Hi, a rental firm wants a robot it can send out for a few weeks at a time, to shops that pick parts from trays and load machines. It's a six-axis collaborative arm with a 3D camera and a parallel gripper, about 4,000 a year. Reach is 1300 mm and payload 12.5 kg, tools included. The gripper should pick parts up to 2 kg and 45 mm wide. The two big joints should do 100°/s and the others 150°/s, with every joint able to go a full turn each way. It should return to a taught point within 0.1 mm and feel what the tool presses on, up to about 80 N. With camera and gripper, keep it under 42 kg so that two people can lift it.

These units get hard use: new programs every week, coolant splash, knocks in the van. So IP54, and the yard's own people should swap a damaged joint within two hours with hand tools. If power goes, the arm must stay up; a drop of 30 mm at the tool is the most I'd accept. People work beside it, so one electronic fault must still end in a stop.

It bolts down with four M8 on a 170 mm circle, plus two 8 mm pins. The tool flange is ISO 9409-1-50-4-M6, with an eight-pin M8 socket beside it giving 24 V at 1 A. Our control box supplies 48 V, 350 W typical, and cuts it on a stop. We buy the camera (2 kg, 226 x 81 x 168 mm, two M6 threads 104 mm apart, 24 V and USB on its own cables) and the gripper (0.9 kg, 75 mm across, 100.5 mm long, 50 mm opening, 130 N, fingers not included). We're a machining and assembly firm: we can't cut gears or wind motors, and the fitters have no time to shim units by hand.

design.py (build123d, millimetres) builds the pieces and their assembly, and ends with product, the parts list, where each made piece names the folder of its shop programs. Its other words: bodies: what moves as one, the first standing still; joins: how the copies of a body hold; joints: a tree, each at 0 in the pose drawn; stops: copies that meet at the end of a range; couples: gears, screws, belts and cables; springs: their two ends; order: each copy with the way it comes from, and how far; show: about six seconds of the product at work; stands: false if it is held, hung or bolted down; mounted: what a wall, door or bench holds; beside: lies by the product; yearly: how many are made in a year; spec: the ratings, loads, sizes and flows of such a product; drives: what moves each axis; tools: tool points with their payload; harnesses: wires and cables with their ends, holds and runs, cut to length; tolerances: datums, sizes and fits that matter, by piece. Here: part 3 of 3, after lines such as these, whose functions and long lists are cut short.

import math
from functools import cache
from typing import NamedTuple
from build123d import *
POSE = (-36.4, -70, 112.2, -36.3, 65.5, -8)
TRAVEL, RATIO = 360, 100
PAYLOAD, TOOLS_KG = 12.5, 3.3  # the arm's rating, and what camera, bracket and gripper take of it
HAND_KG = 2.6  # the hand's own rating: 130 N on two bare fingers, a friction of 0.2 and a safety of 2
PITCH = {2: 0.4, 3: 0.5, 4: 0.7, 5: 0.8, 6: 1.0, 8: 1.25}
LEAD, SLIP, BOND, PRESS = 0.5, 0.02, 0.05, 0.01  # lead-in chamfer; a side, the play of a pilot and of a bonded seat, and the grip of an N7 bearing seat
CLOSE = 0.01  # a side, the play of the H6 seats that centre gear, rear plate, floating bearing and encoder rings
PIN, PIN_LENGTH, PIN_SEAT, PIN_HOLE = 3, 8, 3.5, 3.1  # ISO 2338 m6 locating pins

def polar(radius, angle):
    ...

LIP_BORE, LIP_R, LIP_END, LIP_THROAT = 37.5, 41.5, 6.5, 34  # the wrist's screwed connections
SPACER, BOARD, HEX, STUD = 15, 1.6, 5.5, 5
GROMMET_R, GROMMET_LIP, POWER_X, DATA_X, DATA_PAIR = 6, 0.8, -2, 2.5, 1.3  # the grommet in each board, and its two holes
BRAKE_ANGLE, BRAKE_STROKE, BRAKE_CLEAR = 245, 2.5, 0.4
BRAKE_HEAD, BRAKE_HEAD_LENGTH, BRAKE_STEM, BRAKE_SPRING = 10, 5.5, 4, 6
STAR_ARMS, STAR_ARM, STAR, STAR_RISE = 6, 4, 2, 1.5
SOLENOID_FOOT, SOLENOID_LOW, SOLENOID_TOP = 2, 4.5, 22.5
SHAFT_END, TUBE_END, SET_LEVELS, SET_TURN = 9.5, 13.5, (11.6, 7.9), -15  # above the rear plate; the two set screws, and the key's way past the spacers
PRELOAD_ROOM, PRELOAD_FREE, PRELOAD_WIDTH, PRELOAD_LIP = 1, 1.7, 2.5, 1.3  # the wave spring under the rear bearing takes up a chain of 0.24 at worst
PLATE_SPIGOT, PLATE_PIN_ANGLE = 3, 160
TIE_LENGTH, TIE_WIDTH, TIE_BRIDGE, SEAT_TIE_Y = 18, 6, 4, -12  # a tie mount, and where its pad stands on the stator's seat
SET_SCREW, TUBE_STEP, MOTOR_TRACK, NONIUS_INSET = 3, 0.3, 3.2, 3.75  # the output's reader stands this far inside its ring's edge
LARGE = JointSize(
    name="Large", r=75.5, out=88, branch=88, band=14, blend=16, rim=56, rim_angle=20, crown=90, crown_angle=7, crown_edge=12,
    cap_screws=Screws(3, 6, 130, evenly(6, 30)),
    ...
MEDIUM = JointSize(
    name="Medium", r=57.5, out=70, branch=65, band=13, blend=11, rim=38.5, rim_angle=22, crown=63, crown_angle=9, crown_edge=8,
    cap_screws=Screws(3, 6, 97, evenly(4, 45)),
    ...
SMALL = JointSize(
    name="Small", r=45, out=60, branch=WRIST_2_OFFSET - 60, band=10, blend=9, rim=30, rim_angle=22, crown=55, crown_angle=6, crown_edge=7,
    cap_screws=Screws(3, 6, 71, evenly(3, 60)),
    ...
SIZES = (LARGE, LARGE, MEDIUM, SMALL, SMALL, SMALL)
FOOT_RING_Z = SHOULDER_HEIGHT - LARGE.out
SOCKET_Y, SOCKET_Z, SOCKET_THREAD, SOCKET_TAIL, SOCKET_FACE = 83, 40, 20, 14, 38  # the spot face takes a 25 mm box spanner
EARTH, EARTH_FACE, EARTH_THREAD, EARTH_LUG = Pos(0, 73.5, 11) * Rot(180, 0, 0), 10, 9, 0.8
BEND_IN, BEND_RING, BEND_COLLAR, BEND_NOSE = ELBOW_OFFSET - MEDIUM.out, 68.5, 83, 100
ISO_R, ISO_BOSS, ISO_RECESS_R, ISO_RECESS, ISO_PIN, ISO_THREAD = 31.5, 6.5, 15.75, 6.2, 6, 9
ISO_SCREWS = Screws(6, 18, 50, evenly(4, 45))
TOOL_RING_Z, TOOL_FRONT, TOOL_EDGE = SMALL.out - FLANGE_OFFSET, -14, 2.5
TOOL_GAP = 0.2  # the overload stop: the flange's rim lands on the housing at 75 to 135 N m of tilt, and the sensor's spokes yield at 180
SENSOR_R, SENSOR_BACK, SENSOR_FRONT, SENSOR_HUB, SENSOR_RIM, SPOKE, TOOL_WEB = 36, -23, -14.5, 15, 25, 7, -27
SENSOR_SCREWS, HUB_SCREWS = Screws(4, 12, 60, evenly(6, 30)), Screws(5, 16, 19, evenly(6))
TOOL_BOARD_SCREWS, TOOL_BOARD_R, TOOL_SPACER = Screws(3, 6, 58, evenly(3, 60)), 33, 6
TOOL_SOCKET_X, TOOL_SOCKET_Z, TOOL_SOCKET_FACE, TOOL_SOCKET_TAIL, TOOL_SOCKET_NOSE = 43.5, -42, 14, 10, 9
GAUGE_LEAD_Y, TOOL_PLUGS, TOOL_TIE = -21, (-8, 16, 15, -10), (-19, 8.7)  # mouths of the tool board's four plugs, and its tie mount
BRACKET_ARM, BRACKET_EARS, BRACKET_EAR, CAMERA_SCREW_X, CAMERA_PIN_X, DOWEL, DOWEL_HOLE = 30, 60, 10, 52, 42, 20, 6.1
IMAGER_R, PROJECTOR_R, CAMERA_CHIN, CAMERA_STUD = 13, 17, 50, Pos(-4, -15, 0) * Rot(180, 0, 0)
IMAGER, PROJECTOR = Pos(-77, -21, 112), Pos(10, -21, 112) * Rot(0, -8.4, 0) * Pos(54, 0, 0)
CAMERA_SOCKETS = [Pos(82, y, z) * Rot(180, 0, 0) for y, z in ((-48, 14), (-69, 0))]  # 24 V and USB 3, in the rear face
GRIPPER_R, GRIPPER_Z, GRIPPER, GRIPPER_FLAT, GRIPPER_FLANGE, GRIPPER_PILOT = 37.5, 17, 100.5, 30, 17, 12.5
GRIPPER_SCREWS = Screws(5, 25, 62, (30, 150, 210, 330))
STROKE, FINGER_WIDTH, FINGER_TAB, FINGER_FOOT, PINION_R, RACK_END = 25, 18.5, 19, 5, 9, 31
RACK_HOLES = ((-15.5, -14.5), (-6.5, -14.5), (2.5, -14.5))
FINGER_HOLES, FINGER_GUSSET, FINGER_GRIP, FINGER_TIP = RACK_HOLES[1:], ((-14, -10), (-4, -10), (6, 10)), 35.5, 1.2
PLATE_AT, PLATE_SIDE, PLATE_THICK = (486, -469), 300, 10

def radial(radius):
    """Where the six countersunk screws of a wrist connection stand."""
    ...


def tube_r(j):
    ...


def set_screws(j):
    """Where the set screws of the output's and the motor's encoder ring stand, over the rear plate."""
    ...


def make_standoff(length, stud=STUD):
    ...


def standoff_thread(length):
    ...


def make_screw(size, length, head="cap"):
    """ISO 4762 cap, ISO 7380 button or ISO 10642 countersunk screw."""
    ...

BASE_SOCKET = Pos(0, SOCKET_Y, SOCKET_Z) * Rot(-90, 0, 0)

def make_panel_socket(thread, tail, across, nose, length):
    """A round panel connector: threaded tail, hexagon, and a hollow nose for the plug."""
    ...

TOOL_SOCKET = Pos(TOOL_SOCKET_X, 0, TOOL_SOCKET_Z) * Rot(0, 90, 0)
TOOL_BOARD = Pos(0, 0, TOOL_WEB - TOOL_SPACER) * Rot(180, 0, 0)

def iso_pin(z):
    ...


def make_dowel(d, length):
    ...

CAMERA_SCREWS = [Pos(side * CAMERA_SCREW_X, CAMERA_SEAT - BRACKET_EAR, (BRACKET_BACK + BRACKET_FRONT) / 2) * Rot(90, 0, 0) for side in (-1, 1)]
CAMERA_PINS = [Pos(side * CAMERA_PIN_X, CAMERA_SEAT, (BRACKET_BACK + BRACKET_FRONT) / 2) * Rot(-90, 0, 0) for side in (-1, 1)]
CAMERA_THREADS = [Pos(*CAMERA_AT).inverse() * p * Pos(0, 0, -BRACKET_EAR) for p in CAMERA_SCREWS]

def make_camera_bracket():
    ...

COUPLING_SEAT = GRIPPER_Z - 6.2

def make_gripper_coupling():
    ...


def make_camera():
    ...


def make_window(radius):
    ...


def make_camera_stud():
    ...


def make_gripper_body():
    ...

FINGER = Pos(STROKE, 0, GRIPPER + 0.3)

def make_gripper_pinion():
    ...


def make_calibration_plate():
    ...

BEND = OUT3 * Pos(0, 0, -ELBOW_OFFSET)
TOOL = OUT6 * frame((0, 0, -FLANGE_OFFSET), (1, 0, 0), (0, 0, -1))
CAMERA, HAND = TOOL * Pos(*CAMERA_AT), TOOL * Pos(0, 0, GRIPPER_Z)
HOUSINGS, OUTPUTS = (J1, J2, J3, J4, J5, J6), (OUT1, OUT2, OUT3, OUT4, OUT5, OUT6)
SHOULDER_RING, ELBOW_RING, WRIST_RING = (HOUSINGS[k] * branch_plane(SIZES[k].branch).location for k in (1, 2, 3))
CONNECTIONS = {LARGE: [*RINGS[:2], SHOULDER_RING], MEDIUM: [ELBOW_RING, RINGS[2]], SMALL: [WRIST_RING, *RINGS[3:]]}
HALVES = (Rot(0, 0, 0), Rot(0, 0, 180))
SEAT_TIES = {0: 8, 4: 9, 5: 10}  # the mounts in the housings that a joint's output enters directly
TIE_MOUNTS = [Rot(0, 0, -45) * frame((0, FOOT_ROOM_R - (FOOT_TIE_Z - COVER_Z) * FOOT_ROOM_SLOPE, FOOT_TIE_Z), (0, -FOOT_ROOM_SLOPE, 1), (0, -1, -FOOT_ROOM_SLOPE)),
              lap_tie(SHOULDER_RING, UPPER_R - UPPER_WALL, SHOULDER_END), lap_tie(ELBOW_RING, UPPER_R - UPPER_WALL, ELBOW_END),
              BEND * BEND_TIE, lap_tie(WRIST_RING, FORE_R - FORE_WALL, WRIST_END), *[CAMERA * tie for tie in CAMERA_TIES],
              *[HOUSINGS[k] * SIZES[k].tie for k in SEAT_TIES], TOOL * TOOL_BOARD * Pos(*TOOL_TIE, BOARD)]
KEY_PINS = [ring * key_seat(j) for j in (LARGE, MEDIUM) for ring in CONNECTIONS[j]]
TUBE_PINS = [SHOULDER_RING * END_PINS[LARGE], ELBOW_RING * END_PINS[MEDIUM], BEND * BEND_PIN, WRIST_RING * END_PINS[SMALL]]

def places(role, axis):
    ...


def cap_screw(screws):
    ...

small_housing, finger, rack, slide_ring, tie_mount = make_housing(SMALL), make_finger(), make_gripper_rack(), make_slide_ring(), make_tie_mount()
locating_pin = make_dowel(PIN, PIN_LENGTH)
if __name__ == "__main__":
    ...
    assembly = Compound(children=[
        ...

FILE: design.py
        TOOL * TOOL_SOCKET * make_panel_socket(8, TOOL_SOCKET_TAIL, 11, 8, TOOL_SOCKET_NOSE),  # Tool socket-1
        *[TOOL * p * cap_screw(SENSOR_SCREWS) for p in SENSOR_SCREWS.at(TOOL_WEB, True)],  # Sensor rim screw
        *[TOOL * p * cap_screw(HUB_SCREWS) for p in HUB_SCREWS.at(SENSOR_BACK, True)],  # Sensor hub screw
        *[TOOL * p * make_standoff(TOOL_SPACER, 3.5) for p in TOOL_BOARD_SCREWS.at(TOOL_WEB, True)],  # Tool board spacer
        *[TOOL * p * make_screw(3, 6, "button") for p in TOOL_BOARD_SCREWS.at(TOOL_WEB - TOOL_SPACER - BOARD, True)],  # Tool board screw
        TOOL * iso_pin(-ISO_RECESS) * make_dowel(ISO_PIN, DOWEL),  # Tool dowel-1
        TOOL * make_camera_bracket(),  # Camera bracket-1
        *[TOOL * seat * Pos(0, 0, -PIN_SEAT) * locating_pin for seat in CAMERA_PINS],  # Camera pin
        CAMERA * make_camera(),  # Camera-1
        CAMERA * IMAGER * make_window(IMAGER_R),  # Camera imager window-1
        CAMERA * PROJECTOR * make_window(PROJECTOR_R),  # Camera projector window-1
        CAMERA * CAMERA_STUD * make_camera_stud(),  # Camera stud-1
        *[TOOL * p * make_screw(6, 18) for p in CAMERA_SCREWS],  # Camera screw
        TOOL * make_gripper_coupling(),  # Gripper coupling-1
        *[TOOL * p * cap_screw(ISO_SCREWS) for p in ISO_SCREWS.at(COUPLING_SEAT)],  # Coupling screw
        HAND * make_gripper_body(),  # Gripper body-1
        HAND * make_gripper_pinion(),  # Gripper pinion-1
        *[HAND * p * cap_screw(GRIPPER_SCREWS) for p in GRIPPER_SCREWS.at(GRIPPER_FLANGE)],  # Gripper screw
        *[HAND * half * rack for half in HALVES],  # Gripper rack
        *[HAND * half * FINGER * finger for half in HALVES],  # Finger
        *[HAND * half * FINGER * Pos(x, y, FINGER_FOOT) * make_screw(3, 10) for half in HALVES for x, y in FINGER_HOLES],  # Finger screw
        Pos(*PLATE_AT) * make_calibration_plate(),  # Calibration plate-1
    ])


# ================================================================ the product
WHITE, GREY, DARK, BLACK = "#dcdcdc paint", "#8e8e8e plastic", "#555555 rubber", "#141414 paint"
AXES = ("base", "shoulder", "elbow", "wrist 1", "wrist 2", "wrist 3")
LINKS = ("foot", "shoulder link", "upper arm", "forearm", "wrist 1 link", "wrist 2 link", "tool end")
# The gear sets of the high-torque series bear 281, 140 and 64 N m lasting and 433, 204 and 107 peak. At 22 kPa in their gaps the motors give 4.5, 1.95 and 0.7 N m,
# of which the ratings take 3.5, 1.75 and 0.5 through a gear of 80%, at 14, 10 and 3 A a phase.
# The brakes' disc springs press with 910, 540 and 220 N: the star wheels hold the stretched arm with its payload, and slip before a gear is overloaded.
RATINGS = {LARGE: (281, 330, 120, 5), MEDIUM: (140, 150, 180, 2.5), SMALL: (40, 54, 180, 0.8)}  # lasting and peak N m, degrees a second, the brake's slip torque

PHASE_AMPS, RAIL_AMPS, WRIST_FUSE = {LARGE: 14, MEDIUM: 10, SMALL: 3}, 7, 8


def numbered(name, first, count=1):
    return [f"{name}-{first + k}" for k in range(count)]


def copies(axis, role, name=None):
    """The copies of a role in one joint. Pieces that all sizes share have a name of their own."""
    j = SIZES[axis]
    if role == "housing" and j is SMALL:
        return [("Small housing-1", "Wrist 2 housing-1", "Small housing-2")[axis - 3]]
    before = sum(len(places(role, k)) for k in range(axis) if name or SIZES[k] is j)
    return numbered(name or f"{j.name} {role}", before + 1, len(places(role, axis)))


def point(place, *local):
    return [round(v, 3) for v in (place * Pos(*local)).position] if local else point(place, 0, 0, 0)


def way(place, *local):
    return [round(v, 6) for v in (place * Pos(*local)).position - place.position] if local else way(place, 0, 0, 1)


def made(name, material, finish, **more):
    return {name: {"folder": name.lower().replace(" ", "_"), "material": material, "finish": finish, **more}}


def bought(name, what, finish="steel", grams=None, **more):
    return {name: {"bought": what, "finish": finish, **({"grams": grams} if grams else {}), **more}}


def threads(holes, size, depth, male=False, pitch=None):
    return [{"male": male, "d": size, "pitch": pitch or PITCH[size], "from": point(p), "to": point(p, 0, 0, -depth)} for p in holes]


def standoff(name, length, stud=STUD):
    return bought(name, f"hexagon spacer M3 x {length}, male and female", "nickel", round(0.16 * length + 0.3, 1), material="brass",
                  threads=threads([Location()], 3, stud, True) + threads([Pos(0, 0, length)], 3, standoff_thread(length)))


def iso4762(name, screws):
    """Class 12.9, with a locking coat on the thread."""
    return bought(name, f"ISO4762 M{screws[0]}x{screws[1]} thread lock", "blackened steel")


def joint_pieces(j, grams):
    n, sizes = j.name, lambda s: " x ".join(map(str, s))
    gear, roller = f"strain wave gear set, high-torque series, size {j.gear}, ratio {RATIO}:1", f"crossed roller bearing {2 * j.race_r} x {j.race_width} with mounting holes, sealed"
    motor = f"frameless servo motor {2 * j.stator_r} x {j.stack}, 48 V"
    ball = {bearing: f"deep groove ball bearing {number}-2RS C3" for bearing, number in
            {(40, 62, 12): 6908, (30, 47, 9): 6906, (30, 42, 7): 6806, (25, 37, 7): 6805, (20, 32, 7): 6804}.items()}
    output_thread, motor_thread = threads(set_screws(j), 2, SET_SCREW)
    tapped = [t for s in (j.cup_screws, j.flange_screws) for t in threads(s.at(j.z_cup), s.size, j.race_web)]
    pieces = (made(f"{n} housing", "aluminium A356", WHITE) | made(f"{n} cap", "PC-ABS", GREY) | made(f"{n} gasket", "foam", "#777777 rubber")
              | made(f"{n} output flange", "aluminium 7075-T6", "aluminium") | made(f"{n} cable tube", "steel C45", "blackened steel")
              | made(f"{n} rotor shaft", "steel C45", "steel") | made(f"{n} rear plate", "aluminium A380", "aluminium") | made(f"{n} brake star wheel", "steel C45", "blackened steel")
              | made(f"{n} drive board", "FR4", "green plastic") | made(f"{n} flat ring", "rubber NBR", DARK)
              | made(f"{n} wear ring", "PTFE", "white plastic", flexible=True) | made(f"{n} foam seal", "foam", "black rubber")
              | bought(f"{n} outer race", roller, grams=grams[0]) | bought(f"{n} inner race", roller, grams=grams[1], threads=tapped)
              | bought(f"{n} circular spline", gear, grams=grams[2]) | bought(f"{n} flexspline", gear, grams=grams[3]) | bought(f"{n} wave generator", gear, grams=grams[4])
              | bought(f"{n} stator", motor, "copper", grams[5]) | bought(f"{n} rotor", motor, "nickel", grams[6])
              | bought(f"{n} rotor seal", f"radial shaft lip seal {sizes(j.seal)}", "black rubber", material="rubber NBR")
              | bought(f"{n} tube seal", f"radial shaft lip seal {sizes(j.tube_seal)}", "black rubber", material="rubber NBR")
              | bought(f"{n} brake friction washer", f"friction washer {j.rear[0]} for a brake that slips at {RATINGS[j][3]} N m", "bronze")
              | bought(f"{n} brake disc spring", f"disc spring {sizes(j.discs[1:4])}, {j.discs.thick + j.discs.cone:g} high when free", material="spring steel", flexible=True)
              | bought(f"{n} preload spring", f"wave spring washer for a bore of {j.rear[1]}, {j.preload[0]} waves, {j.preload[1]} thick, {PRELOAD_FREE} high when free",
                       material="spring steel", flexible=True)
              | bought(f"{n} circlip", f"circlip DIN 471 {j.rear[0]}", "blackened steel", material="spring steel", flexible=True)
              | bought(f"{n} motor encoder ring", f"multipole magnetic encoder ring {2 * j.tracks[1]}, 2 mm poles, on a hub", "#3a3a3a plastic", grams[7], threads=[motor_thread])
              | bought(f"{n} output encoder ring", f"magnetic absolute encoder ring {2 * j.tracks[0]}, nonius coded, on a hub", "#3a3a3a plastic", grams[8], threads=[output_thread]))
    for place, bearing in (("front", j.front), ("rear", j.rear)):
        pieces |= bought(f"{n} {place} bearing inner ring", ball[bearing], material="bearing steel 100Cr6") | bought(f"{n} {place} bearing outer ring", ball[bearing], material="bearing steel 100Cr6")
    for role, screws in (("race", j.race_screws), ("spline", j.spline_screws), ("flexspline", j.cup_screws), ("flange", j.flange_screws),
                         ("generator", j.generator_screws), ("plate", j.plate_screws)):
        pieces |= iso4762(f"{n} {role} screw", screws)
    if j.v_tip:
        pieces |= made(f"{n} clamp half", "aluminium 6061-T6", "aluminium") | made(f"{n} foam band", "foam", "black rubber")
        pieces |= made(f"{n} brake button", "rubber NBR", "#c8321e rubber", flexible=True)
    return pieces


CAMERA_UNIT = "structured-light 3D camera, 24 V, USB 3"
GRIPPER_UNIT = "electric parallel gripper 24 V, 50 mm, 130 N, with servo motor, encoder, self-locking worm gear and rack set"
SOLENOID_UNIT = "push solenoid 12 V 2 W with spring-loaded hardened locking pin"
# The foundry heat treats the A356 castings to T6 before they are machined, and the foam is closed-cell EPDM
pieces = (
    # grams of outer and inner race, circular spline, flexspline, wave generator, stator, rotor and the two encoder rings
    joint_pieces(LARGE, (1000, 850, 400, 115, 330, 950, 400, 38, 22)) | joint_pieces(MEDIUM, (440, 380, 160, 65, 130, 375, 185, 20, 8))
    | joint_pieces(SMALL, (205, 180, 92, 40, 55, 175, 62, 17, 6))
    | made("Wrist 2 housing", "aluminium A356", WHITE) | made("Foot", "aluminium A356", WHITE) | made("Foot cover", "aluminium 5052-H32", "aluminium")
    | made("Upper arm shoulder end", "aluminium A356", WHITE) | made("Upper arm tube", "aluminium 6063-T6", WHITE) | made("Upper arm elbow end", "aluminium A356", WHITE)
    | made("Elbow bend", "aluminium A356", WHITE) | made("Forearm tube", "aluminium 6063-T6", WHITE) | made("Forearm end", "aluminium 6061-T6", WHITE)
    | made("Slide ring", "PTFE", "white plastic", flexible=True) | made("Tool housing", "aluminium 6061-T6", WHITE) | made("Force sensor body", "aluminium 7075-T6", "aluminium")
    | made("Tool flange", "aluminium 7075-T6", "aluminium") | made("Tool board", "FR4", "green plastic") | made("Camera bracket", "aluminium 6061-T6", "aluminium")
    | made("Gripper coupling", "aluminium 6061-T6", "#2b2b2b paint") | made("Finger", "aluminium 7075-T6", "aluminium")
    | bought("Calibration plate", f"calibration board {PLATE_SIDE} x {PLATE_SIDE}", "#c4c8ca paint", 1100, prop=True)
    | bought("Base socket", "M23 panel connector, 4 pins and earth, 48 V 20 A", "nickel", 60, threads=threads([Location()], SOCKET_THREAD, SOCKET_TAIL, True, 1.5))
    | bought("Tool socket", "M8 panel connector, 8 pins", "nickel", 6, threads=threads([Location()], 8, TOOL_SOCKET_TAIL, True, 1))
    | bought("Tie mount", f"self-adhesive cable tie mount {TIE_LENGTH} x {TIE_WIDTH}, heat stabilised", "white plastic", 0.3, material="PA6")
    | bought("Brake solenoid", SOLENOID_UNIT, "zinc steel", 22) | bought("Brake pin", SOLENOID_UNIT, grams=6) | bought("Brake pin spring", SOLENOID_UNIT, grams=0.2, material="spring steel")
    | {name: piece for j in (LARGE, SMALL) for name, piece in bought(
        f"{j.name} grommet", f"slit cable grommet {2 * GROMMET_R} with holes of {j.power_pair} and {DATA_PAIR}", "black rubber", material="rubber NBR").items()}
    | bought("Strain gauge foil", "strain gauge foil with six full bridges of 1000 ohm and leads", "#b8741a plastic", 1)
    | bought("Tool O-ring", "closed-cell silicone sponge ring 78 x 2", "black rubber", material="foam")
    | bought("Key pin", "ISO2338 3x8") | bought("Tube pin", "ISO2338 3x8", "stainless steel") | bought("Camera pin", "ISO2338 3x8") | bought("Plate pin", "ISO2338 3x8")
    | bought("Encoder set screw", "ISO4026 M2x3 thread lock", "stainless steel") | bought("Earth screw", "ISO4762 M4x8", "zinc steel")
    | bought("Camera", CAMERA_UNIT, BLACK, 1990, threads=threads(CAMERA_THREADS, 6, 10))
    | bought("Camera imager window", CAMERA_UNIT, "#5a5a5a plastic", 4) | bought("Camera projector window", CAMERA_UNIT, "#5a5a5a plastic", 6)
    | bought("Camera stud", CAMERA_UNIT, "nickel", 6)
    | bought("Gripper body", GRIPPER_UNIT, "#2b2b2b paint", 800) | bought("Gripper pinion", GRIPPER_UNIT, grams=16)
    | bought("Gripper rack", GRIPPER_UNIT, "blackened steel", 27, threads=threads([FINGER * Pos(x, y, 0) for x, y in RACK_HOLES], 3, 7))
    | standoff("Board spacer", SPACER) | standoff("Tool board spacer", TOOL_SPACER, 3.5)
    | {name: piece for j in SIZES for length in j.standoffs for name, piece in standoff(f"Standoff {length}", length).items()}
    | bought("Cap screw", "ISO7380 M3x6", "stainless steel") | bought("Foot cover screw", "ISO7380 M3x6", "stainless steel")
    | bought("Tool board screw", "ISO7380 M3x6", "stainless steel") | bought("Wrist screw", "ISO10642 M4x10 thread lock", "zinc steel") | bought("Tool dowel", "ISO2338 6x20")
    | iso4762("Solenoid screw", (3, 6)) | iso4762("Clamp screw", (5, 20)) | iso4762("Sensor rim screw", SENSOR_SCREWS) | iso4762("Sensor hub screw", HUB_SCREWS)
    | iso4762("Camera screw", ISO_SCREWS) | iso4762("Coupling screw", ISO_SCREWS)
    | bought("Gripper screw", "ISO4762 M5x25 thread lock", "stainless steel") | iso4762("Finger screw", (3, 10)))

bodies = {link: [] for link in LINKS}
joins, joints, couples, drives, stops, springs, order = [], [], [], [], [], [], []
GROMMETS = numbered("Large grommet", 1, 3) + numbered("Small grommet", 1, 3)


def put(names, direction=None, travel=None):
    return {"put": list(names), **({"from": direction, "travel": travel} if direction else {})}


def build_joint(axis):
    """One joint module: its bodies, joins, drive and brake, and how it is put together on the bench."""
    j, name, place = SIZES[axis], AXES[axis], HOUSINGS[axis]
    of = lambda *roles: [c for role in roles for c in copies(axis, role)]
    solenoid, pin, spring = (f"{piece}-{axis + 1}" for piece in ("Brake solenoid", "Brake pin", "Brake pin spring"))
    spacers, solenoid_fixing = copies(axis, "spacer", "Board spacer"), copies(axis, "solenoid screw", "Solenoid screw")
    posts = [c for length in sorted(set(j.standoffs)) for c in copies(axis, length, f"Standoff {length}")]
    (lower_washer, upper_washer), (motor_screw, output_screw) = of("brake friction washer"), copies(axis, "set screw", "Encoder set screw")
    key = [f"Key pin-{(1, 2, 5)[axis]}"] if j.v_tip else []
    plate_pin, mounts = f"Plate pin-{axis + 1}", [f"Tie mount-{SEAT_TIES[axis]}"] if axis in SEAT_TIES else []
    carried = axis < 2  # base and shoulder stand on their outputs, and their housings turn
    case, output = LINKS[axis + carried], LINKS[axis + (not carried)]
    bodies[case] += [*of("housing", "cap", "brake button", "gasket", "outer race", "circular spline", "rear plate", "stator", "rotor seal", "front bearing outer ring", "rear bearing outer ring",
                         "drive board", "race screw", "spline screw", "plate screw", "wear ring", "preload spring"),
                     GROMMETS[axis], plate_pin, *mounts, solenoid, spring, *solenoid_fixing, *spacers, *posts, *copies(axis, "cap screw", "Cap screw")]
    # the clamp or the next link's sleeve squeezes the foam seal by a third against the wear ring, on which it slides
    bodies[output] += [*of("inner race", "flexspline", "output flange", "cable tube", "output encoder ring", "flexspline screw", "flange screw", "foam seal"), output_screw, *key]
    bodies[f"{name} rotor"] = of("rotor shaft", "wave generator", "rotor", "tube seal", "front bearing inner ring", "rear bearing inner ring", "brake friction washer",
                                 "circlip", "motor encoder ring", "generator screw") + [motor_screw]
    bodies[f"{name} star wheel"] = of("brake star wheel", "brake disc spring")
    bodies[f"{name} brake pin"] = [pin]
    joins.extend([*of(a, b), how] for a, b, how in (
        ("stator", "housing", "glue"), ("rotor", "rotor shaft", "glue"), ("cable tube", "output flange", "glue"),
        ("rotor seal", "housing", "press"), ("tube seal", "rotor shaft", "press"), ("front bearing outer ring", "housing", "press"), ("front bearing inner ring", "rotor shaft", "press"),
        ("rear bearing inner ring", "rotor shaft", "press"), ("circlip", "rotor shaft", "snap"), ("wear ring", "housing", "snap")))  # the rear bearing's outer ring floats on its spring
    joins.extend([[plate_pin, *of("housing"), "press"], *[[mount, *of("housing"), "glue"] for mount in mounts]])
    joins.extend([part, *of("output flange"), "press"] for part in key)
    joins.extend([button, *of("cap"), "snap"] for button in of("brake button"))

    at, up, down, (rated, peak, speed, _) = point(place), way(place), way(place, 0, 0, -1), RATINGS[j]
    joints.extend([
        {"name": name, "type": "hinge", "on": LINKS[axis], "moves": LINKS[axis + 1], "at": at, "axis": up,
         "range": [-TRAVEL - POSE[axis], TRAVEL - POSE[axis]]},  # the controller also keeps the forearm off the foot and the camera off wrist 1
        {"name": f"{name} rotor", "type": "hinge", "on": case, "moves": f"{name} rotor", "at": at, "axis": up},
        {"name": f"{name} brake slip", "type": "hinge", "on": f"{name} rotor", "moves": f"{name} star wheel", "at": point(place, 0, 0, j.z_star + STAR / 2), "axis": up,
         "holds_by": [upper_washer, *of("brake star wheel")]},  # the lower washer takes half of the torque, through the disc springs
        {"name": f"{name} brake", "type": "slide", "on": case, "moves": f"{name} brake pin", "at": point(place * j.brake, 0, 0, SOLENOID_TOP / 2), "axis": up,
         "range": [0, BRAKE_STROKE]}])
    couples.append({"follows": f"{name} rotor", "drive": name, "ratio": RATIO if carried else -RATIO, "between": of("wave generator", "flexspline"), "unit": True})
    drives.append({"joint": name, "by": of("stator", "rotor"), "rated": rated, "peak": peak, "speed": speed, "brake": True})
    stops.extend({"joint": f"{name} brake", "at": end, "between": [pin, solenoid]} for end in (0, BRAKE_STROKE))
    springs.append({"copy": spring, "from": [case, point(place * j.brake, 0, 0, SOLENOID_TOP - BRAKE_SPRING)], "to": [f"{name} brake pin", point(place * j.brake, 0, 0, SOLENOID_TOP)]})

    far, behind = round(2.6 * j.r), way(place * Rot(0, 0, SET_TURN), -1, 0, 0)
    top, mouth = lambda *roles: put(of(*roles), up, far), lambda *roles: put(of(*roles), down, far)
    order.extend([
        {"group": f"{name} gear", "steps": [put(of("inner race", "outer race")), top("flexspline"), top("flexspline screw")]},
        {"group": f"{name} output", "steps": [put(of("output flange")), top("cable tube"), *([top("foam seal"), put(key, down, far)] if j.v_tip else [])]},  # the tube is bonded on a centring mandrel
        {"group": f"{name} encoder", "steps": [put(of("output encoder ring")), put([output_screw], way(OUTPUTS[axis], -1, 0, 0), far)]},
        {"group": f"{name} joint", "steps": [
            put(of("housing")), top("stator"), mouth("front bearing inner ring", "front bearing outer ring"), mouth("rotor seal"), mouth("rotor shaft"), top("rotor"),
            put([plate_pin], up, far), top("rear plate"), top("plate screw"), top("preload spring"), top("rear bearing inner ring", "rear bearing outer ring"),
            mouth("tube seal"), mouth("circular spline"), mouth("spline screw"), mouth("wave generator"), mouth("generator screw"),
            # the gear is packed with its grease for life, and sealant shuts the roller bearing's two seats
            put([f"@{name} gear"], down, far), mouth("race screw"), mouth("wear ring"), *([] if j.v_tip else [mouth("foam seal")]), put([f"@{name} output"], down, far), mouth("flange screw"),
            *[put([part], up, far) for part in (lower_washer, *of("brake disc spring", "brake star wheel"), upper_washer)], top("circlip"),
            put(spacers, up, far), top("motor encoder ring"), put([motor_screw], behind, far), put([f"@{name} encoder"], up, far),  # both rings are set by the gauge
            put([solenoid, pin, spring], up, far), put(solenoid_fixing, up, far), top("drive board"), put(posts, up, far),
            *[put([mount], way(place, 1, 0, 0), far) for mount in mounts]]}])


def stretch_on(ring, link):
    bodies[link].append(ring)
    order.append({"put": [ring], "in_place": "opened"})  # a flat ring is closed: it waits on the link beside, and is then stretched into its groove


def connect(j, number, group, link, lips=(), reverse=False):
    """Mates a group at the numbered connection of that size, clamps or screws it, and covers it."""
    ring = CONNECTIONS[j][number]
    bands = [f"{j.name} foam band-{number + 1}"] if j.v_tip else []
    order.extend(put([name], way(ring, 0, 0, -1 if reverse else 1), 40) for name in (*bands, f"@{group}"))
    if j.v_tip:
        halves, screws = numbered(f"{j.name} clamp half", 2 * number + 1, 2), numbered("Clamp screw", 2 * number + 1 + 6 * (j is MEDIUM), 2)
        order.extend(put([name], way(ring * half, 0, 1, 0), 90) for names in (halves, screws) for name, half in zip(names, HALVES))
        joins.extend([half, lip, "clamp"] for half in halves for lip in lips)
        bodies[link] += halves + screws + bands
    else:
        screws = numbered("Wrist screw", 6 * number + 1, 6)
        order.extend(put([screw], way(ring * p), 30) for screw, p in zip(screws, radial(LIP_R)))
        bodies[link] += screws
        stretch_on(f"Slide ring-{number + 1}", link)
    stretch_on(f"{j.name} flat ring-{number + 1}", link)


def bench(group, link, steps):
    order.append({"group": group, "steps": steps})
    bodies[link] += [name for step in steps for name in step["put"] if not name.startswith("@")]


for k in range(6):
    build_joint(k)
AHEAD, BACK = way(TOOL), way(TOOL, 0, 0, -1)
for k, (piece, link) in enumerate({"Foot": "foot", "Upper arm shoulder end": "upper arm", "Upper arm elbow end": "upper arm", "Elbow bend": "forearm", "Forearm end": "forearm"}.items()):
    way_in = {"Foot": ([-0.1, -0.1, -1], 80), "Elbow bend": (way(BEND), 130)}.get(piece, (way(TIE_MOUNTS[k], 1, 0, 0), 30))
    bench(piece.lower(), link, [put([f"{piece}-1"]), put([f"Tie mount-{k + 1}"], *way_in)])
    joins.append([f"Tie mount-{k + 1}", f"{piece}-1", "glue"])
KEYING, PINNING = ([put([f"{name}-{k}"], way(place), 20) for k, place in enumerate(pins, 1)] for name, pins in (("Key pin", KEY_PINS), ("Tube pin", TUBE_PINS)))
bench("upper arm", "upper arm", [put(["Upper arm tube-1"]), put(["@upper arm shoulder end"], way(ELBOW_RING), 50), put(["@upper arm elbow end"], way(SHOULDER_RING), 50),
                                 *PINNING[:2], *KEYING[2:4]])  # the tube pins go in before the glue sets
bench("forearm", "forearm", [put(["Forearm tube-1"]), put(["@elbow bend"], way(WRIST_RING), 50), put(["@forearm end"], way(WRIST_RING, 0, 0, -1), 50), *PINNING[2:]])
bench("force sensor", "tool end", [put(["Tool flange-1"]), put(["Force sensor body-1"], BACK, 30), put(["Strain gauge foil-1"], BACK, 30), put(numbered("Sensor hub screw", 1, 6), BACK, 30)])
bench("tool end", "tool end", [
    put(["Tool housing-1"]), put(["Tool O-ring-1"], AHEAD, 20), put(["@force sensor"], AHEAD, 30), put(numbered("Sensor rim screw", 1, 6), BACK, 60),
    put(numbered("Tool board spacer", 1, 3), BACK, 60), put(["Tool board-1"], BACK, 60), put(numbered("Tool board screw", 1, 3), BACK, 60), put(["Tool socket-1"], way(TOOL, 1, 0, 0), 30),
    put(["Tie mount-11"], BACK, 60)])
joins += [["Upper arm shoulder end-1", "Upper arm tube-1", "glue"], ["Upper arm elbow end-1", "Upper arm tube-1", "glue"], ["Elbow bend-1", "Forearm tube-1", "glue"],
          ["Forearm end-1", "Forearm tube-1", "glue"], ["Strain gauge foil-1", "Force sensor body-1", "glue"], ["Tool dowel-1", "Tool flange-1", "press"],
          ["Key pin-3", "Upper arm shoulder end-1", "press"], ["Key pin-4", "Upper arm elbow end-1", "press"], ["Tie mount-11", "Tool board-1", "glue"],
          *[[f"Tube pin-{k}", f"{end}-1", "press"] for k, end in enumerate(("Upper arm shoulder end", "Upper arm elbow end", "Elbow bend", "Forearm end"), 1)],
          *[[pin, "Camera bracket-1", "press"] for pin in numbered("Camera pin", 1, 2)], *[[mount, "Camera-1", "glue"] for mount in numbered("Tie mount", 6, 2)]]

order += [put(["@foot"]), put(["Base socket-1"], [0, 1, 0], 40), put(["Earth screw-1"], [0, 0, -1], 30)]
connect(LARGE, 0, "base joint", "foot", ("Foot-1", "Large output flange-1"))
connect(LARGE, 1, "shoulder joint", "shoulder link", ("Large housing-1", "Large output flange-2"))
connect(LARGE, 2, "upper arm", "upper arm", ("Large housing-2", "Upper arm shoulder end-1"))
connect(MEDIUM, 0, "elbow joint", "upper arm", ("Medium housing-1", "Upper arm elbow end-1"), reverse=True)
connect(MEDIUM, 1, "forearm", "forearm", ("Elbow bend-1", "Medium output flange-1"), reverse=True)
stretch_on("Medium flat ring-3", "forearm")
for k, group in enumerate(("wrist 1 joint", "wrist 2 joint", "wrist 3 joint", "tool end")):
    connect(SMALL, k, group, LINKS[3 + k], reverse=True)
order += [{"put": [grommet], "in_place": "opened"} for grommet in GROMMETS]
for k, place in enumerate(HOUSINGS):
    order += [put(names, way(place), 80) for names in (copies(k, "gasket"), copies(k, "cap"), copies(k, "brake button"), copies(k, "cap screw", "Cap screw")) if names]
order += [put(["Foot cover-1"], [0, 0, -1], 20), put(numbered("Foot cover screw", 1, 4), [0, 0, -1], 20)]

CAMERA_PARTS = ["Camera-1", "Camera imager window-1", "Camera projector window-1", "Camera stud-1"]
GRIPPER_PARTS = ["Gripper body-1", "Gripper pinion-1", "Gripper rack-1", "Gripper rack-2"]
order += [put(names, AHEAD, 120) for names in (["Tool dowel-1"], ["Camera bracket-1"], ["Gripper coupling-1"], numbered("Coupling screw", 1, 4), GRIPPER_PARTS)]
order += [{"put": [screw], "path": [way(TOOL, 0, 0, GRIPPER_SCREWS.length + 1), way(TOOL, *polar(20, angle), 0)]} for screw, angle in zip(numbered("Gripper screw", 1, 4), GRIPPER_SCREWS.angles)]
order += [put(numbered("Finger", 1, 2), AHEAD, 30), put(numbered("Finger screw", 1, 4), AHEAD, 60),
          *[put(names, way(TOOL, 0, 1, 0), 40) for names in (numbered("Camera pin", 1, 2), CAMERA_PARTS)], put(numbered("Camera screw", 1, 2), way(TOOL, 0, -1, 0), 40),
          put(numbered("Tie mount", 6, 2), BACK, 20), put(["Calibration plate-1"], [0, 0, 1], 20)]
bodies["tool end"] += ["Tool dowel-1", "Camera bracket-1", "Gripper coupling-1", "Gripper body-1", *CAMERA_PARTS,
                       *numbered("Coupling screw", 1, 4), *numbered("Gripper screw", 1, 4), *numbered("Camera screw", 1, 2), *numbered("Camera pin", 1, 2), *numbered("Tie mount", 6, 2)]

GRIP_TURN = math.degrees(STROKE / PINION_R)
bodies["gripper pinion"] = ["Gripper pinion-1"]
joints.append({"name": "grip", "type": "hinge", "on": "tool end", "moves": "gripper pinion", "at": point(HAND, 0, 0, GRIPPER - 15), "axis": BACK, "range": [0, GRIP_TURN],
               "holds_by": GRIPPER_PARTS[:2]})  # the worm keeps the grip without power
drives.append({"joint": "grip", "by": GRIPPER_PARTS[:2], "rated": 2.4, "peak": 2.4, "speed": 480})
for k, (side, half) in enumerate(zip(("right", "left"), HALVES)):
    bodies[f"{side} finger"] = [f"Gripper rack-{k + 1}", f"Finger-{k + 1}", *numbered("Finger screw", 2 * k + 1, 2)]
    joints.append({"name": f"{side} finger", "type": "slide", "on": "tool end", "moves": f"{side} finger", "at": point(HAND * half, 10, -13.5, GRIPPER - 5),
                   "axis": way(HAND * half, -1, 0, 0), "range": [0, STROKE]})
    couples.append({"follows": f"{side} finger", "drive": "grip", "ratio": STROKE / GRIP_TURN, "between": [f"Gripper rack-{k + 1}", "Gripper pinion-1"], "unit": True})

# Rails. 48 V, 7 A lasting and 13 A peak: from the control box through the base socket, and on from board to board (J1, J2) through the hollow shafts and tubes.
# Its plugs bear 10 A, and its PTFE wires 11.7 A up to wrist 1 and 8.8 A beyond. The wrists take 6 A while they lift the payload at full speed, and 10.5 A for the
# 4 s of a whole stroke if all three give their rating at once: an 8 A time-lag fuse on the elbow's board passes both, and guards every wire and plug behind it.
# A wrist motor takes 4.05 A at its peak, through a 5 A plug. RS-485 runs beside the rail as a twisted pair with plugs of its own (J5, J6).
# 12 V 0.6 A and 5 V 0.25 A, both switched, and 3.3 V 0.15 A from the 5 V, on each drive board: gate drivers and solenoid; encoder readers; both controllers.
# A stop is of category 1: the motors brake, and the box then cuts the 48 V. Under 36 V the 12 V converters shut down, the bridges die and the springs raise the brake pins.
# On each board a second controller watches encoders, currents and bus, and cuts the 12 V of gate drivers and solenoid by a switch of its own.
# Tool board: 24 V 1 A, switchable and limited, for tool socket and gripper; 5 V and 3.3 V from a converter of their own, for controller and force sensor.
# The camera takes 24 V and USB from outside, by its own two cables. Mains, the rail's fuse and the braking resistor stay in the control box.
# Earth: from the base socket to its screw in the foot, and on through the bare faces of the connections, the preloaded roller bearings and the tube pins.
# Each motor: its board's bridge, J3, by the motor leads. Each brake: J4, by the brake leads. Each encoder: a reader on the board's underside.
# Force sensor: the tool board's J3, by the gauge leads. Gripper: its J2, by the tool socket's leads and the gripper cable.
BOARDS = [copies(k, "drive board")[0] for k in range(6)]
harnesses = []


def plug(board, ref, **more):
    return {"board": board, "ref": ref, **more}


def lead(copy, place, at, out, row, pitch, by="lead"):
    return {"on": copy, "by": by, "at": point(place, *at), "out": way(place, *out), "row": way(place, *row), "pitch": pitch}


def tie(number, y=0):
    place = TIE_MOUNTS[number - 1]
    return {"tie": f"Tie mount-{number}", "at": point(place, 0, y, TIE_BRIDGE + 2.7), "along": way(place, 1, 0, 0)}


def grommet(axis, x):
    return {"by": GROMMETS[axis], "at": point(HOUSINGS[axis], x, 0, SIZES[axis].z_board + BOARD / 2), "along": way(HOUSINGS[axis]), "after": GROMMETS[axis]}


def harness(name, after, first, last, via, wires, cover=None):
    """Wires between two ends. Via holds free lengths, points and holds; the wires are (net, size and colour, amps), pin by pin."""
    named = lambda item: item.get("tie") or item["by"] if isinstance(item, dict) else item
    harnesses.append({"name": name, "after": after, "ends": {"a": first, "b": last}, "holds": {named(item): item for item in via if isinstance(item, dict)},
                      "runs": [{"via": ["a", *map(named, via), "b"], **({"cover": cover} if cover else {})}],
                      "wires": [[net, f"a.{pin}", f"b.{pin}", kind, amps] for pin, (net, kind, amps) in enumerate(wires, 1)]})


def bus(kind, refs, x, branch_mouth, wires, lengths, cover=None, wide=False):
    """Seven pairs in a row, from the foot to the tool. Each is tied down on the bench while its link is open, and fed through the hollow shaft as the link is mated.
    It twists between that tie and the board's grommet, so that no plug is wrung. A wide plug's housing goes on once its contacts have passed a wrist."""
    free, like = iter(lengths), {"keyed": "not needed: like sockets carry the same two nets", "after": GROMMETS[-1]}
    shaft_plug = [plug(board, refs[0], fitted_in_place=wide and j is SMALL, **like) for board, j in zip(BOARDS, SIZES)]
    branch_plug = [plug(board, refs[1], **like) for board in BOARDS]
    shaft = lambda k: [point(HOUSINGS[k], x, 0, z) for z in (0, SIZES[k].z_flange + 3)]
    down_shaft = lambda k: [next(free), grommet(k, x), next(free), *shaft(k)]
    tied = lambda number, side=x, **more: [tie(number, side) | more, next(free)]

    def branch(k):
        j, y = SIZES[k], branch_mouth(SIZES[k])
        over_board = [(j.board_edge - 4, y, j.z_board + 7)] * (wide and j is SMALL)
        return [point(HOUSINGS[k], *p) for p in ((j.seat_r + 6, 0.55 * y, j.z_plate - 2), (j.board_edge + 13, 0.8 * y, j.z_board - 4), *over_board)]

    def into_housing(k):
        side = -x if SIZES[k] is SMALL else x
        return [point(TIE_MOUNTS[SEAT_TIES[k] - 1], 16, side + 4, 14), *tied(SEAT_TIES[k], side), *branch(k)[1:]]

    on_tool = lambda *points: [point(TOOL * TOOL_BOARD, *p) for p in points]
    runs = [("Foot", "Base socket-1", lead("Base socket-1", BASE_SOCKET, (2 * x, 0, -SOCKET_TAIL), (0, 0, -1), (0, 1, 0), 3.5, "solder"), shaft_plug[0],
             [next(free), [10 + 2 * x, 50, 28], [32, 44 + x, 12], *tied(1), [0, 2 * x, FOOT_RING_Z], [2 * x, x, 130], grommet(0, x), next(free)]),
            ("Shoulder", "Tie mount-8", shaft_plug[1], branch_plug[0], [*down_shaft(1), *into_housing(0)]),
            ("Upper arm", "@upper arm elbow end", branch_plug[1], branch_plug[2], [next(free), *branch(1)[::-1], *tied(2), *tied(3), *branch(2)]),
            ("Forearm", "Tie mount-4", shaft_plug[2], branch_plug[3],
             [*down_shaft(2), point(BEND, -3, x, 0), *tied(4), point(BEND, BEND_NOSE, x, -22), *tied(5, after="Tube pin-4"), point(WRIST_RING, 15, x, 0), *branch(3)]),
            *[(f"Wrist {k - 2}", f"Tie mount-{SEAT_TIES[k + 1]}", shaft_plug[k], branch_plug[k + 1], [*down_shaft(k), *into_housing(k + 1)]) for k in (3, 4)],
            ("Wrist 3", "Tie mount-11", shaft_plug[5], plug("Tool board-1", refs[2]),
             [*down_shaft(5), *on_tool((-12, -7 - x, 15), (-27 - x / 2, -2, 11)), *tied(11), *on_tool((3, 7 + x, 7))])]
    for (name, *run), pair in zip(runs, wires):
        harness(f"{name} {kind}", *run, pair, cover)


# Fine strands in PTFE. The power wires lie loose: they bear 2000 (AWG18) and 2500 (AWG20) degrees a metre, for which a turn each way asks 180 and 145 mm between holds.
POWER_PAIRS = [[(net, f"AWG{size} flex PTFE red", amps), ("GND", f"AWG{size} flex PTFE black", amps)] for net, size, amps in (
    *[("+48V", 18, RAIL_AMPS)] * 3, ("+48V_FUSED>+48V", 18, RAIL_AMPS), ("+48V", 20, RAIL_AMPS), ("+48V", 20, 4), ("+48V", 20, 0.6))]
DATA_PAIRS = [[("BUS_A", "AWG28 flex PTFE white", 0.05), ("BUS_B", "AWG28 flex PTFE blue", 0.05)]] * 7
bus("bus", ("J1", "J2", "J1"), POWER_X, lambda j: j.branch_plug[1], POWER_PAIRS,
    (90, 255, 24, 24, 215, 46, 115, 395, 100, 18, 222, 495, 130, 10, 165, 75, 10, 152, 75, 10, 158, 33), wide=True)
bus("data pair", ("J5", "J6", "J4"), DATA_X, lambda j: j.data_plugs[1], DATA_PAIRS,
    (80, 236, 15, 15, 205, 50, 115, 395, 95, 13, 222, 495, 98, 9, 165, 45, 9, 152, 45, 9, 163, 45), "twisted")
harness("Earth lead", "Earth screw-1", lead("Base socket-1", BASE_SOCKET, (0, 6, -SOCKET_TAIL), (0, 0, -1), (1, 0, 0), 3.5, "solder"),
        {"on": "Earth screw-1", "by": "ring M4", "at": point(EARTH), "out": [0, -1, 0], "row": way(EARTH)}, [42], [("PE", "AWG16 flex green-yellow", 0)])
for k, (j, place) in enumerate(zip(SIZES, HOUSINGS)):
    (wire, reach, motor_lead, brake_lead), stator = {LARGE: ("AWG16 silicone", 14.5, 57, 24), MEDIUM: ("AWG16 PTFE", 14.5, 51, 20), SMALL: ("AWG22 PTFE", 11, 50, 19)}[j], copies(k, "stator")[0]
    harness(f"{AXES[k].capitalize()} motor leads", stator, lead(stator, place, (j.stator_r - 2.7, 0, j.z_stack + j.stack + j.coil / 2 - 0.5), (1, 0, 0), (0, 1, 0), 3 if j is LARGE else 2.6),
            plug(BOARDS[k], "J3", after=BOARDS[k], out=way(place, 1, 0, 0)),
            [motor_lead, point(place, j.seat_r + 4, 5, j.z_deck), point(place, j.board_edge + reach, 0.65 * j.motor_plug[1], j.z_board - 2)],
            [(net, f"{wire} {colour}", PHASE_AMPS[j]) for net, colour in zip("WVU", ("blue", "green", "yellow"))])
    harness(f"{AXES[k].capitalize()} brake leads", BOARDS[k], lead(f"Brake solenoid-{k + 1}", place * j.brake, (-3, 6, SOLENOID_TOP - 1.5), (0, 1, 0), (1, 0, 0), 1.25),
            plug(BOARDS[k], "J4"), [brake_lead, point(place, 2, j.brake_plug[1] - 9, j.z_board + 8)], [("+12V_SAFE", "AWG28 silicone red", 0.17), ("BRAKE", "AWG28 silicone blue", 0.17)])
GAUGE_PINS = {"+3V3": "red", **{f"GAUGE{k}_{side}": colour for k in range(1, 7) for side, colour in (("P", "green"), ("N", "white"))}, "GND": "black"}
harness("Gauge leads", "Tool board-1", lead("Strain gauge foil-1", TOOL, (0, GAUGE_LEAD_Y, SENSOR_BACK - 0.4), (0, 0, -1), (-1, 0, 0), 1), plug("Tool board-1", "J3"), [17],
        [(net, f"AWG32 PTFE {colour}", 0.02) for net, colour in GAUGE_PINS.items()])
TOOL_PINS = {"TOOL_B": "white", "TOOL_A": "brown", "OUT0": "green", "OUT1": "yellow", "+24V": "grey", "IN0": "pink", "IN1": "blue", "GND": "red"}
harness("Tool socket leads", "Tool socket-1", lead("Tool socket-1", TOOL, (TOOL_SOCKET_X - TOOL_SOCKET_TAIL, 0, TOOL_SOCKET_Z), (-1, 0, 0), (0, -1, 0), 1),
        plug("Tool board-1", "J2", fitted_in_place=True), [18], [(net, f"AWG28 PTFE {colour}", 0.6 if net in ("+24V", "GND") else 0.05) for net, colour in TOOL_PINS.items()])
harnesses.append({
    "name": "Gripper cable", "after": "Gripper screw-4", "runs": [["socket", 78, "gripper"]],
    "ends": {"socket": {"on": "Tool socket-1", "by": "M8 8", "at": point(TOOL * TOOL_SOCKET, 0, 0, TOOL_SOCKET_NOSE), "out": way(TOOL, 1, 0, 0), "exit": AHEAD},
             "gripper": {"on": "Gripper body-1", "by": "lead", "at": point(HAND, GRIPPER_R, 0, 7), "out": way(HAND, 1, 0, 0)}},
    "cables": [{"kind": "5x0.14 sensor cable", "d": 4, "from": "socket", "to": "gripper", "amps": 0.6}]})
for place, (name, kind, cable, amps, mount, free) in zip(CAMERA_SOCKETS, (("supply", "M12 4", "4x0.75 cable", 3, 6, 57), ("data", "USB-B", "USB cable", 0.1, 7, 59))):
    harnesses.append({
        "name": f"Camera {name} cable", "holds": {"tie": tie(mount)}, "runs": [["camera", free, "tie", 54, "cell"]],
        "cables": [{"kind": cable, "d": 5, "from": "camera", "to": "cell", "amps": amps}],
        "ends": {"camera": {"on": "Camera-1", "by": kind, "at": point(CAMERA * place), "out": way(CAMERA * place), "exit": way(TOOL, -1, 0, 0)},
                 "cell": {"by": "open", "body": "tool end", "at": point(TIE_MOUNTS[mount - 1], -40, 0, 34), "out": way(TOOL, 0.2, 0, 1)}}})


def fit(z, radius, size, position=0.02):
    return {"at": [0, 0, z], "d": 2 * radius, "size": size, "position": position}


def level(radius, z, place):
    return {"at": [0, radius, z], "place": place}


def drawing(name, face, register, *features):
    """A turned piece's tolerances, from the face that it seats on and the diameter that centres it."""
    return {name: {"general": "ISO 2768-mK", "datums": [[0, *face], [0, *register]], "features": list(features)}}


def housing_tolerances(name, j):
    """Roller bearing, circular spline and front bearing are bored in one chucking. The motor's side is cut on a mandrel in the roller bearing's seat."""
    front, race = j.front[1] / 2 - PRESS, j.z_seat - j.race_width / 2
    return drawing(f"{name} housing", (j.race_r - 0.8, j.z_seat), (j.race_r, race),
                   fit(race, j.race_r, "H6"), fit(j.z_web - 1, j.spline_r, "H6"), fit(j.z_lip - j.front[2] / 2, front, "JS6"), fit(j.z_stack + j.stack / 2, j.stator_r, "H6", 0.03),
                   level(j.seal[1] / 2 + 2, j.z_web, 0.05), level(front - 0.8, j.z_lip, 0.03), level(j.stator_r + 2, j.z_plate, 0.05),
                   {"at": point(j.plate_pin, 0, 0, -2), "d": PIN, "position": 0.05})


def joint_tolerances(j):
    n, seat, spigot, tube, stop, top = j.name, j.stator_r + 2, j.z_plate - PLATE_SPIGOT / 2, tube_r(j), j.z_flange + 1.5, j.z_deck + SHAFT_END
    front, rear = j.z_front + j.front[2] / 2, j.z_rear + j.rear[2] / 2
    return (housing_tolerances(n, j)
            | drawing(f"{n} rear plate", (seat, j.z_plate), (j.stator_r - CLOSE, spigot), fit(spigot, j.stator_r - CLOSE, "h6", 0.03), fit(rear, j.rear[1] / 2 + CLOSE, "H6", 0.03),
                      level(seat, j.z_deck, 0.05), level(j.rear[1] / 2 - 1, j.z_rear - PRELOAD_ROOM, 0.05), {"at": point(j.plate_pin, 0, 0, 2), "d": PIN_HOLE, "position": 0.05})
            | drawing(f"{n} rotor shaft", (j.front_r + 0.6, j.z_front), (j.front_r, front), fit(front, j.front_r, "js5", 0.01), fit(rear, j.rear_r, "js5", 0.01),
                      fit(j.z_spline + 3, j.nose_r - CLOSE, "h6", 0.01), level(j.nose_r - 1, j.z_spline, 0.1), level(j.rear_r + 0.5, j.z_rear, 0.05),
                      level(j.groove_r + 0.25, j.z_clip + j.clip, 0.05), level(j.rear_r - 1, top, 0.1))
            | drawing(f"{n} cable tube", (tube - j.tube_wall + 0.3, stop), (tube, j.z_web), fit(j.z_web, tube, "h6"), fit(top + 2, tube - TUBE_STEP, "h6"), level(tube - TUBE_STEP / 2, top, 0.1))
            | drawing(f"{n} output flange", (tube + 4, j.z_race), (tube + 2.5 - CLOSE, j.z_race + 1), fit(j.z_race + 1, tube + 2.5 - CLOSE, "h6"), level(tube - 0.5, stop, 0.05)))

# the last three hold the gap of the force sensor's overload stop between 0.14 and 0.26
tolerances = (joint_tolerances(LARGE) | joint_tolerances(MEDIUM) | joint_tolerances(SMALL) | housing_tolerances("Wrist 2", SMALL)
              | drawing("Tool housing", (SENSOR_RIM + 1, SENSOR_BACK), (SENSOR_R, SENSOR_BACK + 1), fit(SENSOR_BACK + 1, SENSOR_R, "H7", 0.05), level(SMALL.r - 1, TOOL_FRONT, 0.02))
              | drawing("Force sensor body", (SENSOR_RIM + 1, SENSOR_BACK), (SENSOR_R - SLIP, SENSOR_BACK + 1), fit(SENSOR_BACK + 1, SENSOR_R - SLIP, "h7", 0.05), level(SENSOR_HUB - 1, SENSOR_FRONT, 0.02))
              | drawing("Tool flange", (SENSOR_HUB - 1, SENSOR_FRONT), (4 - SLIP, SENSOR_FRONT - 1), fit(-ISO_RECESS / 2, ISO_RECESS_R, "H7", 0.05), level(SMALL.r - 1, TOOL_FRONT + TOOL_GAP, 0.02)))


def posture(angles, grip, seconds):
    return {"move": {**dict(zip(AXES, angles)), "grip": grip}, "seconds": seconds}


product = {
    "name": "Six-axis collaborative robot arm with 3D camera and parallel gripper",
    "yearly": 4000,
    "pieces": pieces, "bodies": bodies, "joins": joins, "couples": couples, "stops": stops, "springs": springs, "order": order, "harnesses": harnesses,
    "joints": sorted(joints, key=lambda joint: joint["name"] not in AXES), "drives": drives,
    # both loads act at once: the hand's between its fingers, and all the rest of the arm's 12.5 kg bolted to the flange
    "tools": [{"on": "Gripper body-1", "at": point(HAND, 0, 0, GRIPPER + FINGER_GRIP), "payload_kg": HAND_KG},
              {"on": "Tool flange-1", "at": point(TOOL), "payload_kg": round(PAYLOAD - TOOLS_KG - HAND_KG, 1)}],
    "tolerances": tolerances,
    "stands": False, "mounted": ["Foot-1"], "beside": ["Calibration plate-1"],
    "spec": {"grams": 36800, "volts": 48, "watts": 350, "ip": 54, "mates": [["Foot-1", "PCD 170"], ["Tool flange-1", "PCD 50"]]},
    "show": [posture((-23, -25, -18, -28, 1, 30), 0, 0.9), posture((20, 54, -7, 12, 0, -40), 0, 1.4), posture((66, 73, 18, 80, 24, 0), GRIP_TURN, 1.1),
             posture((66, 82.5, 22, 93.5, 24, 0), GRIP_TURN, 0.6), posture((66, 73, 18, 80, 24, 0), GRIP_TURN, 0.5), posture((0,) * 6, 0, 1.5)],
}
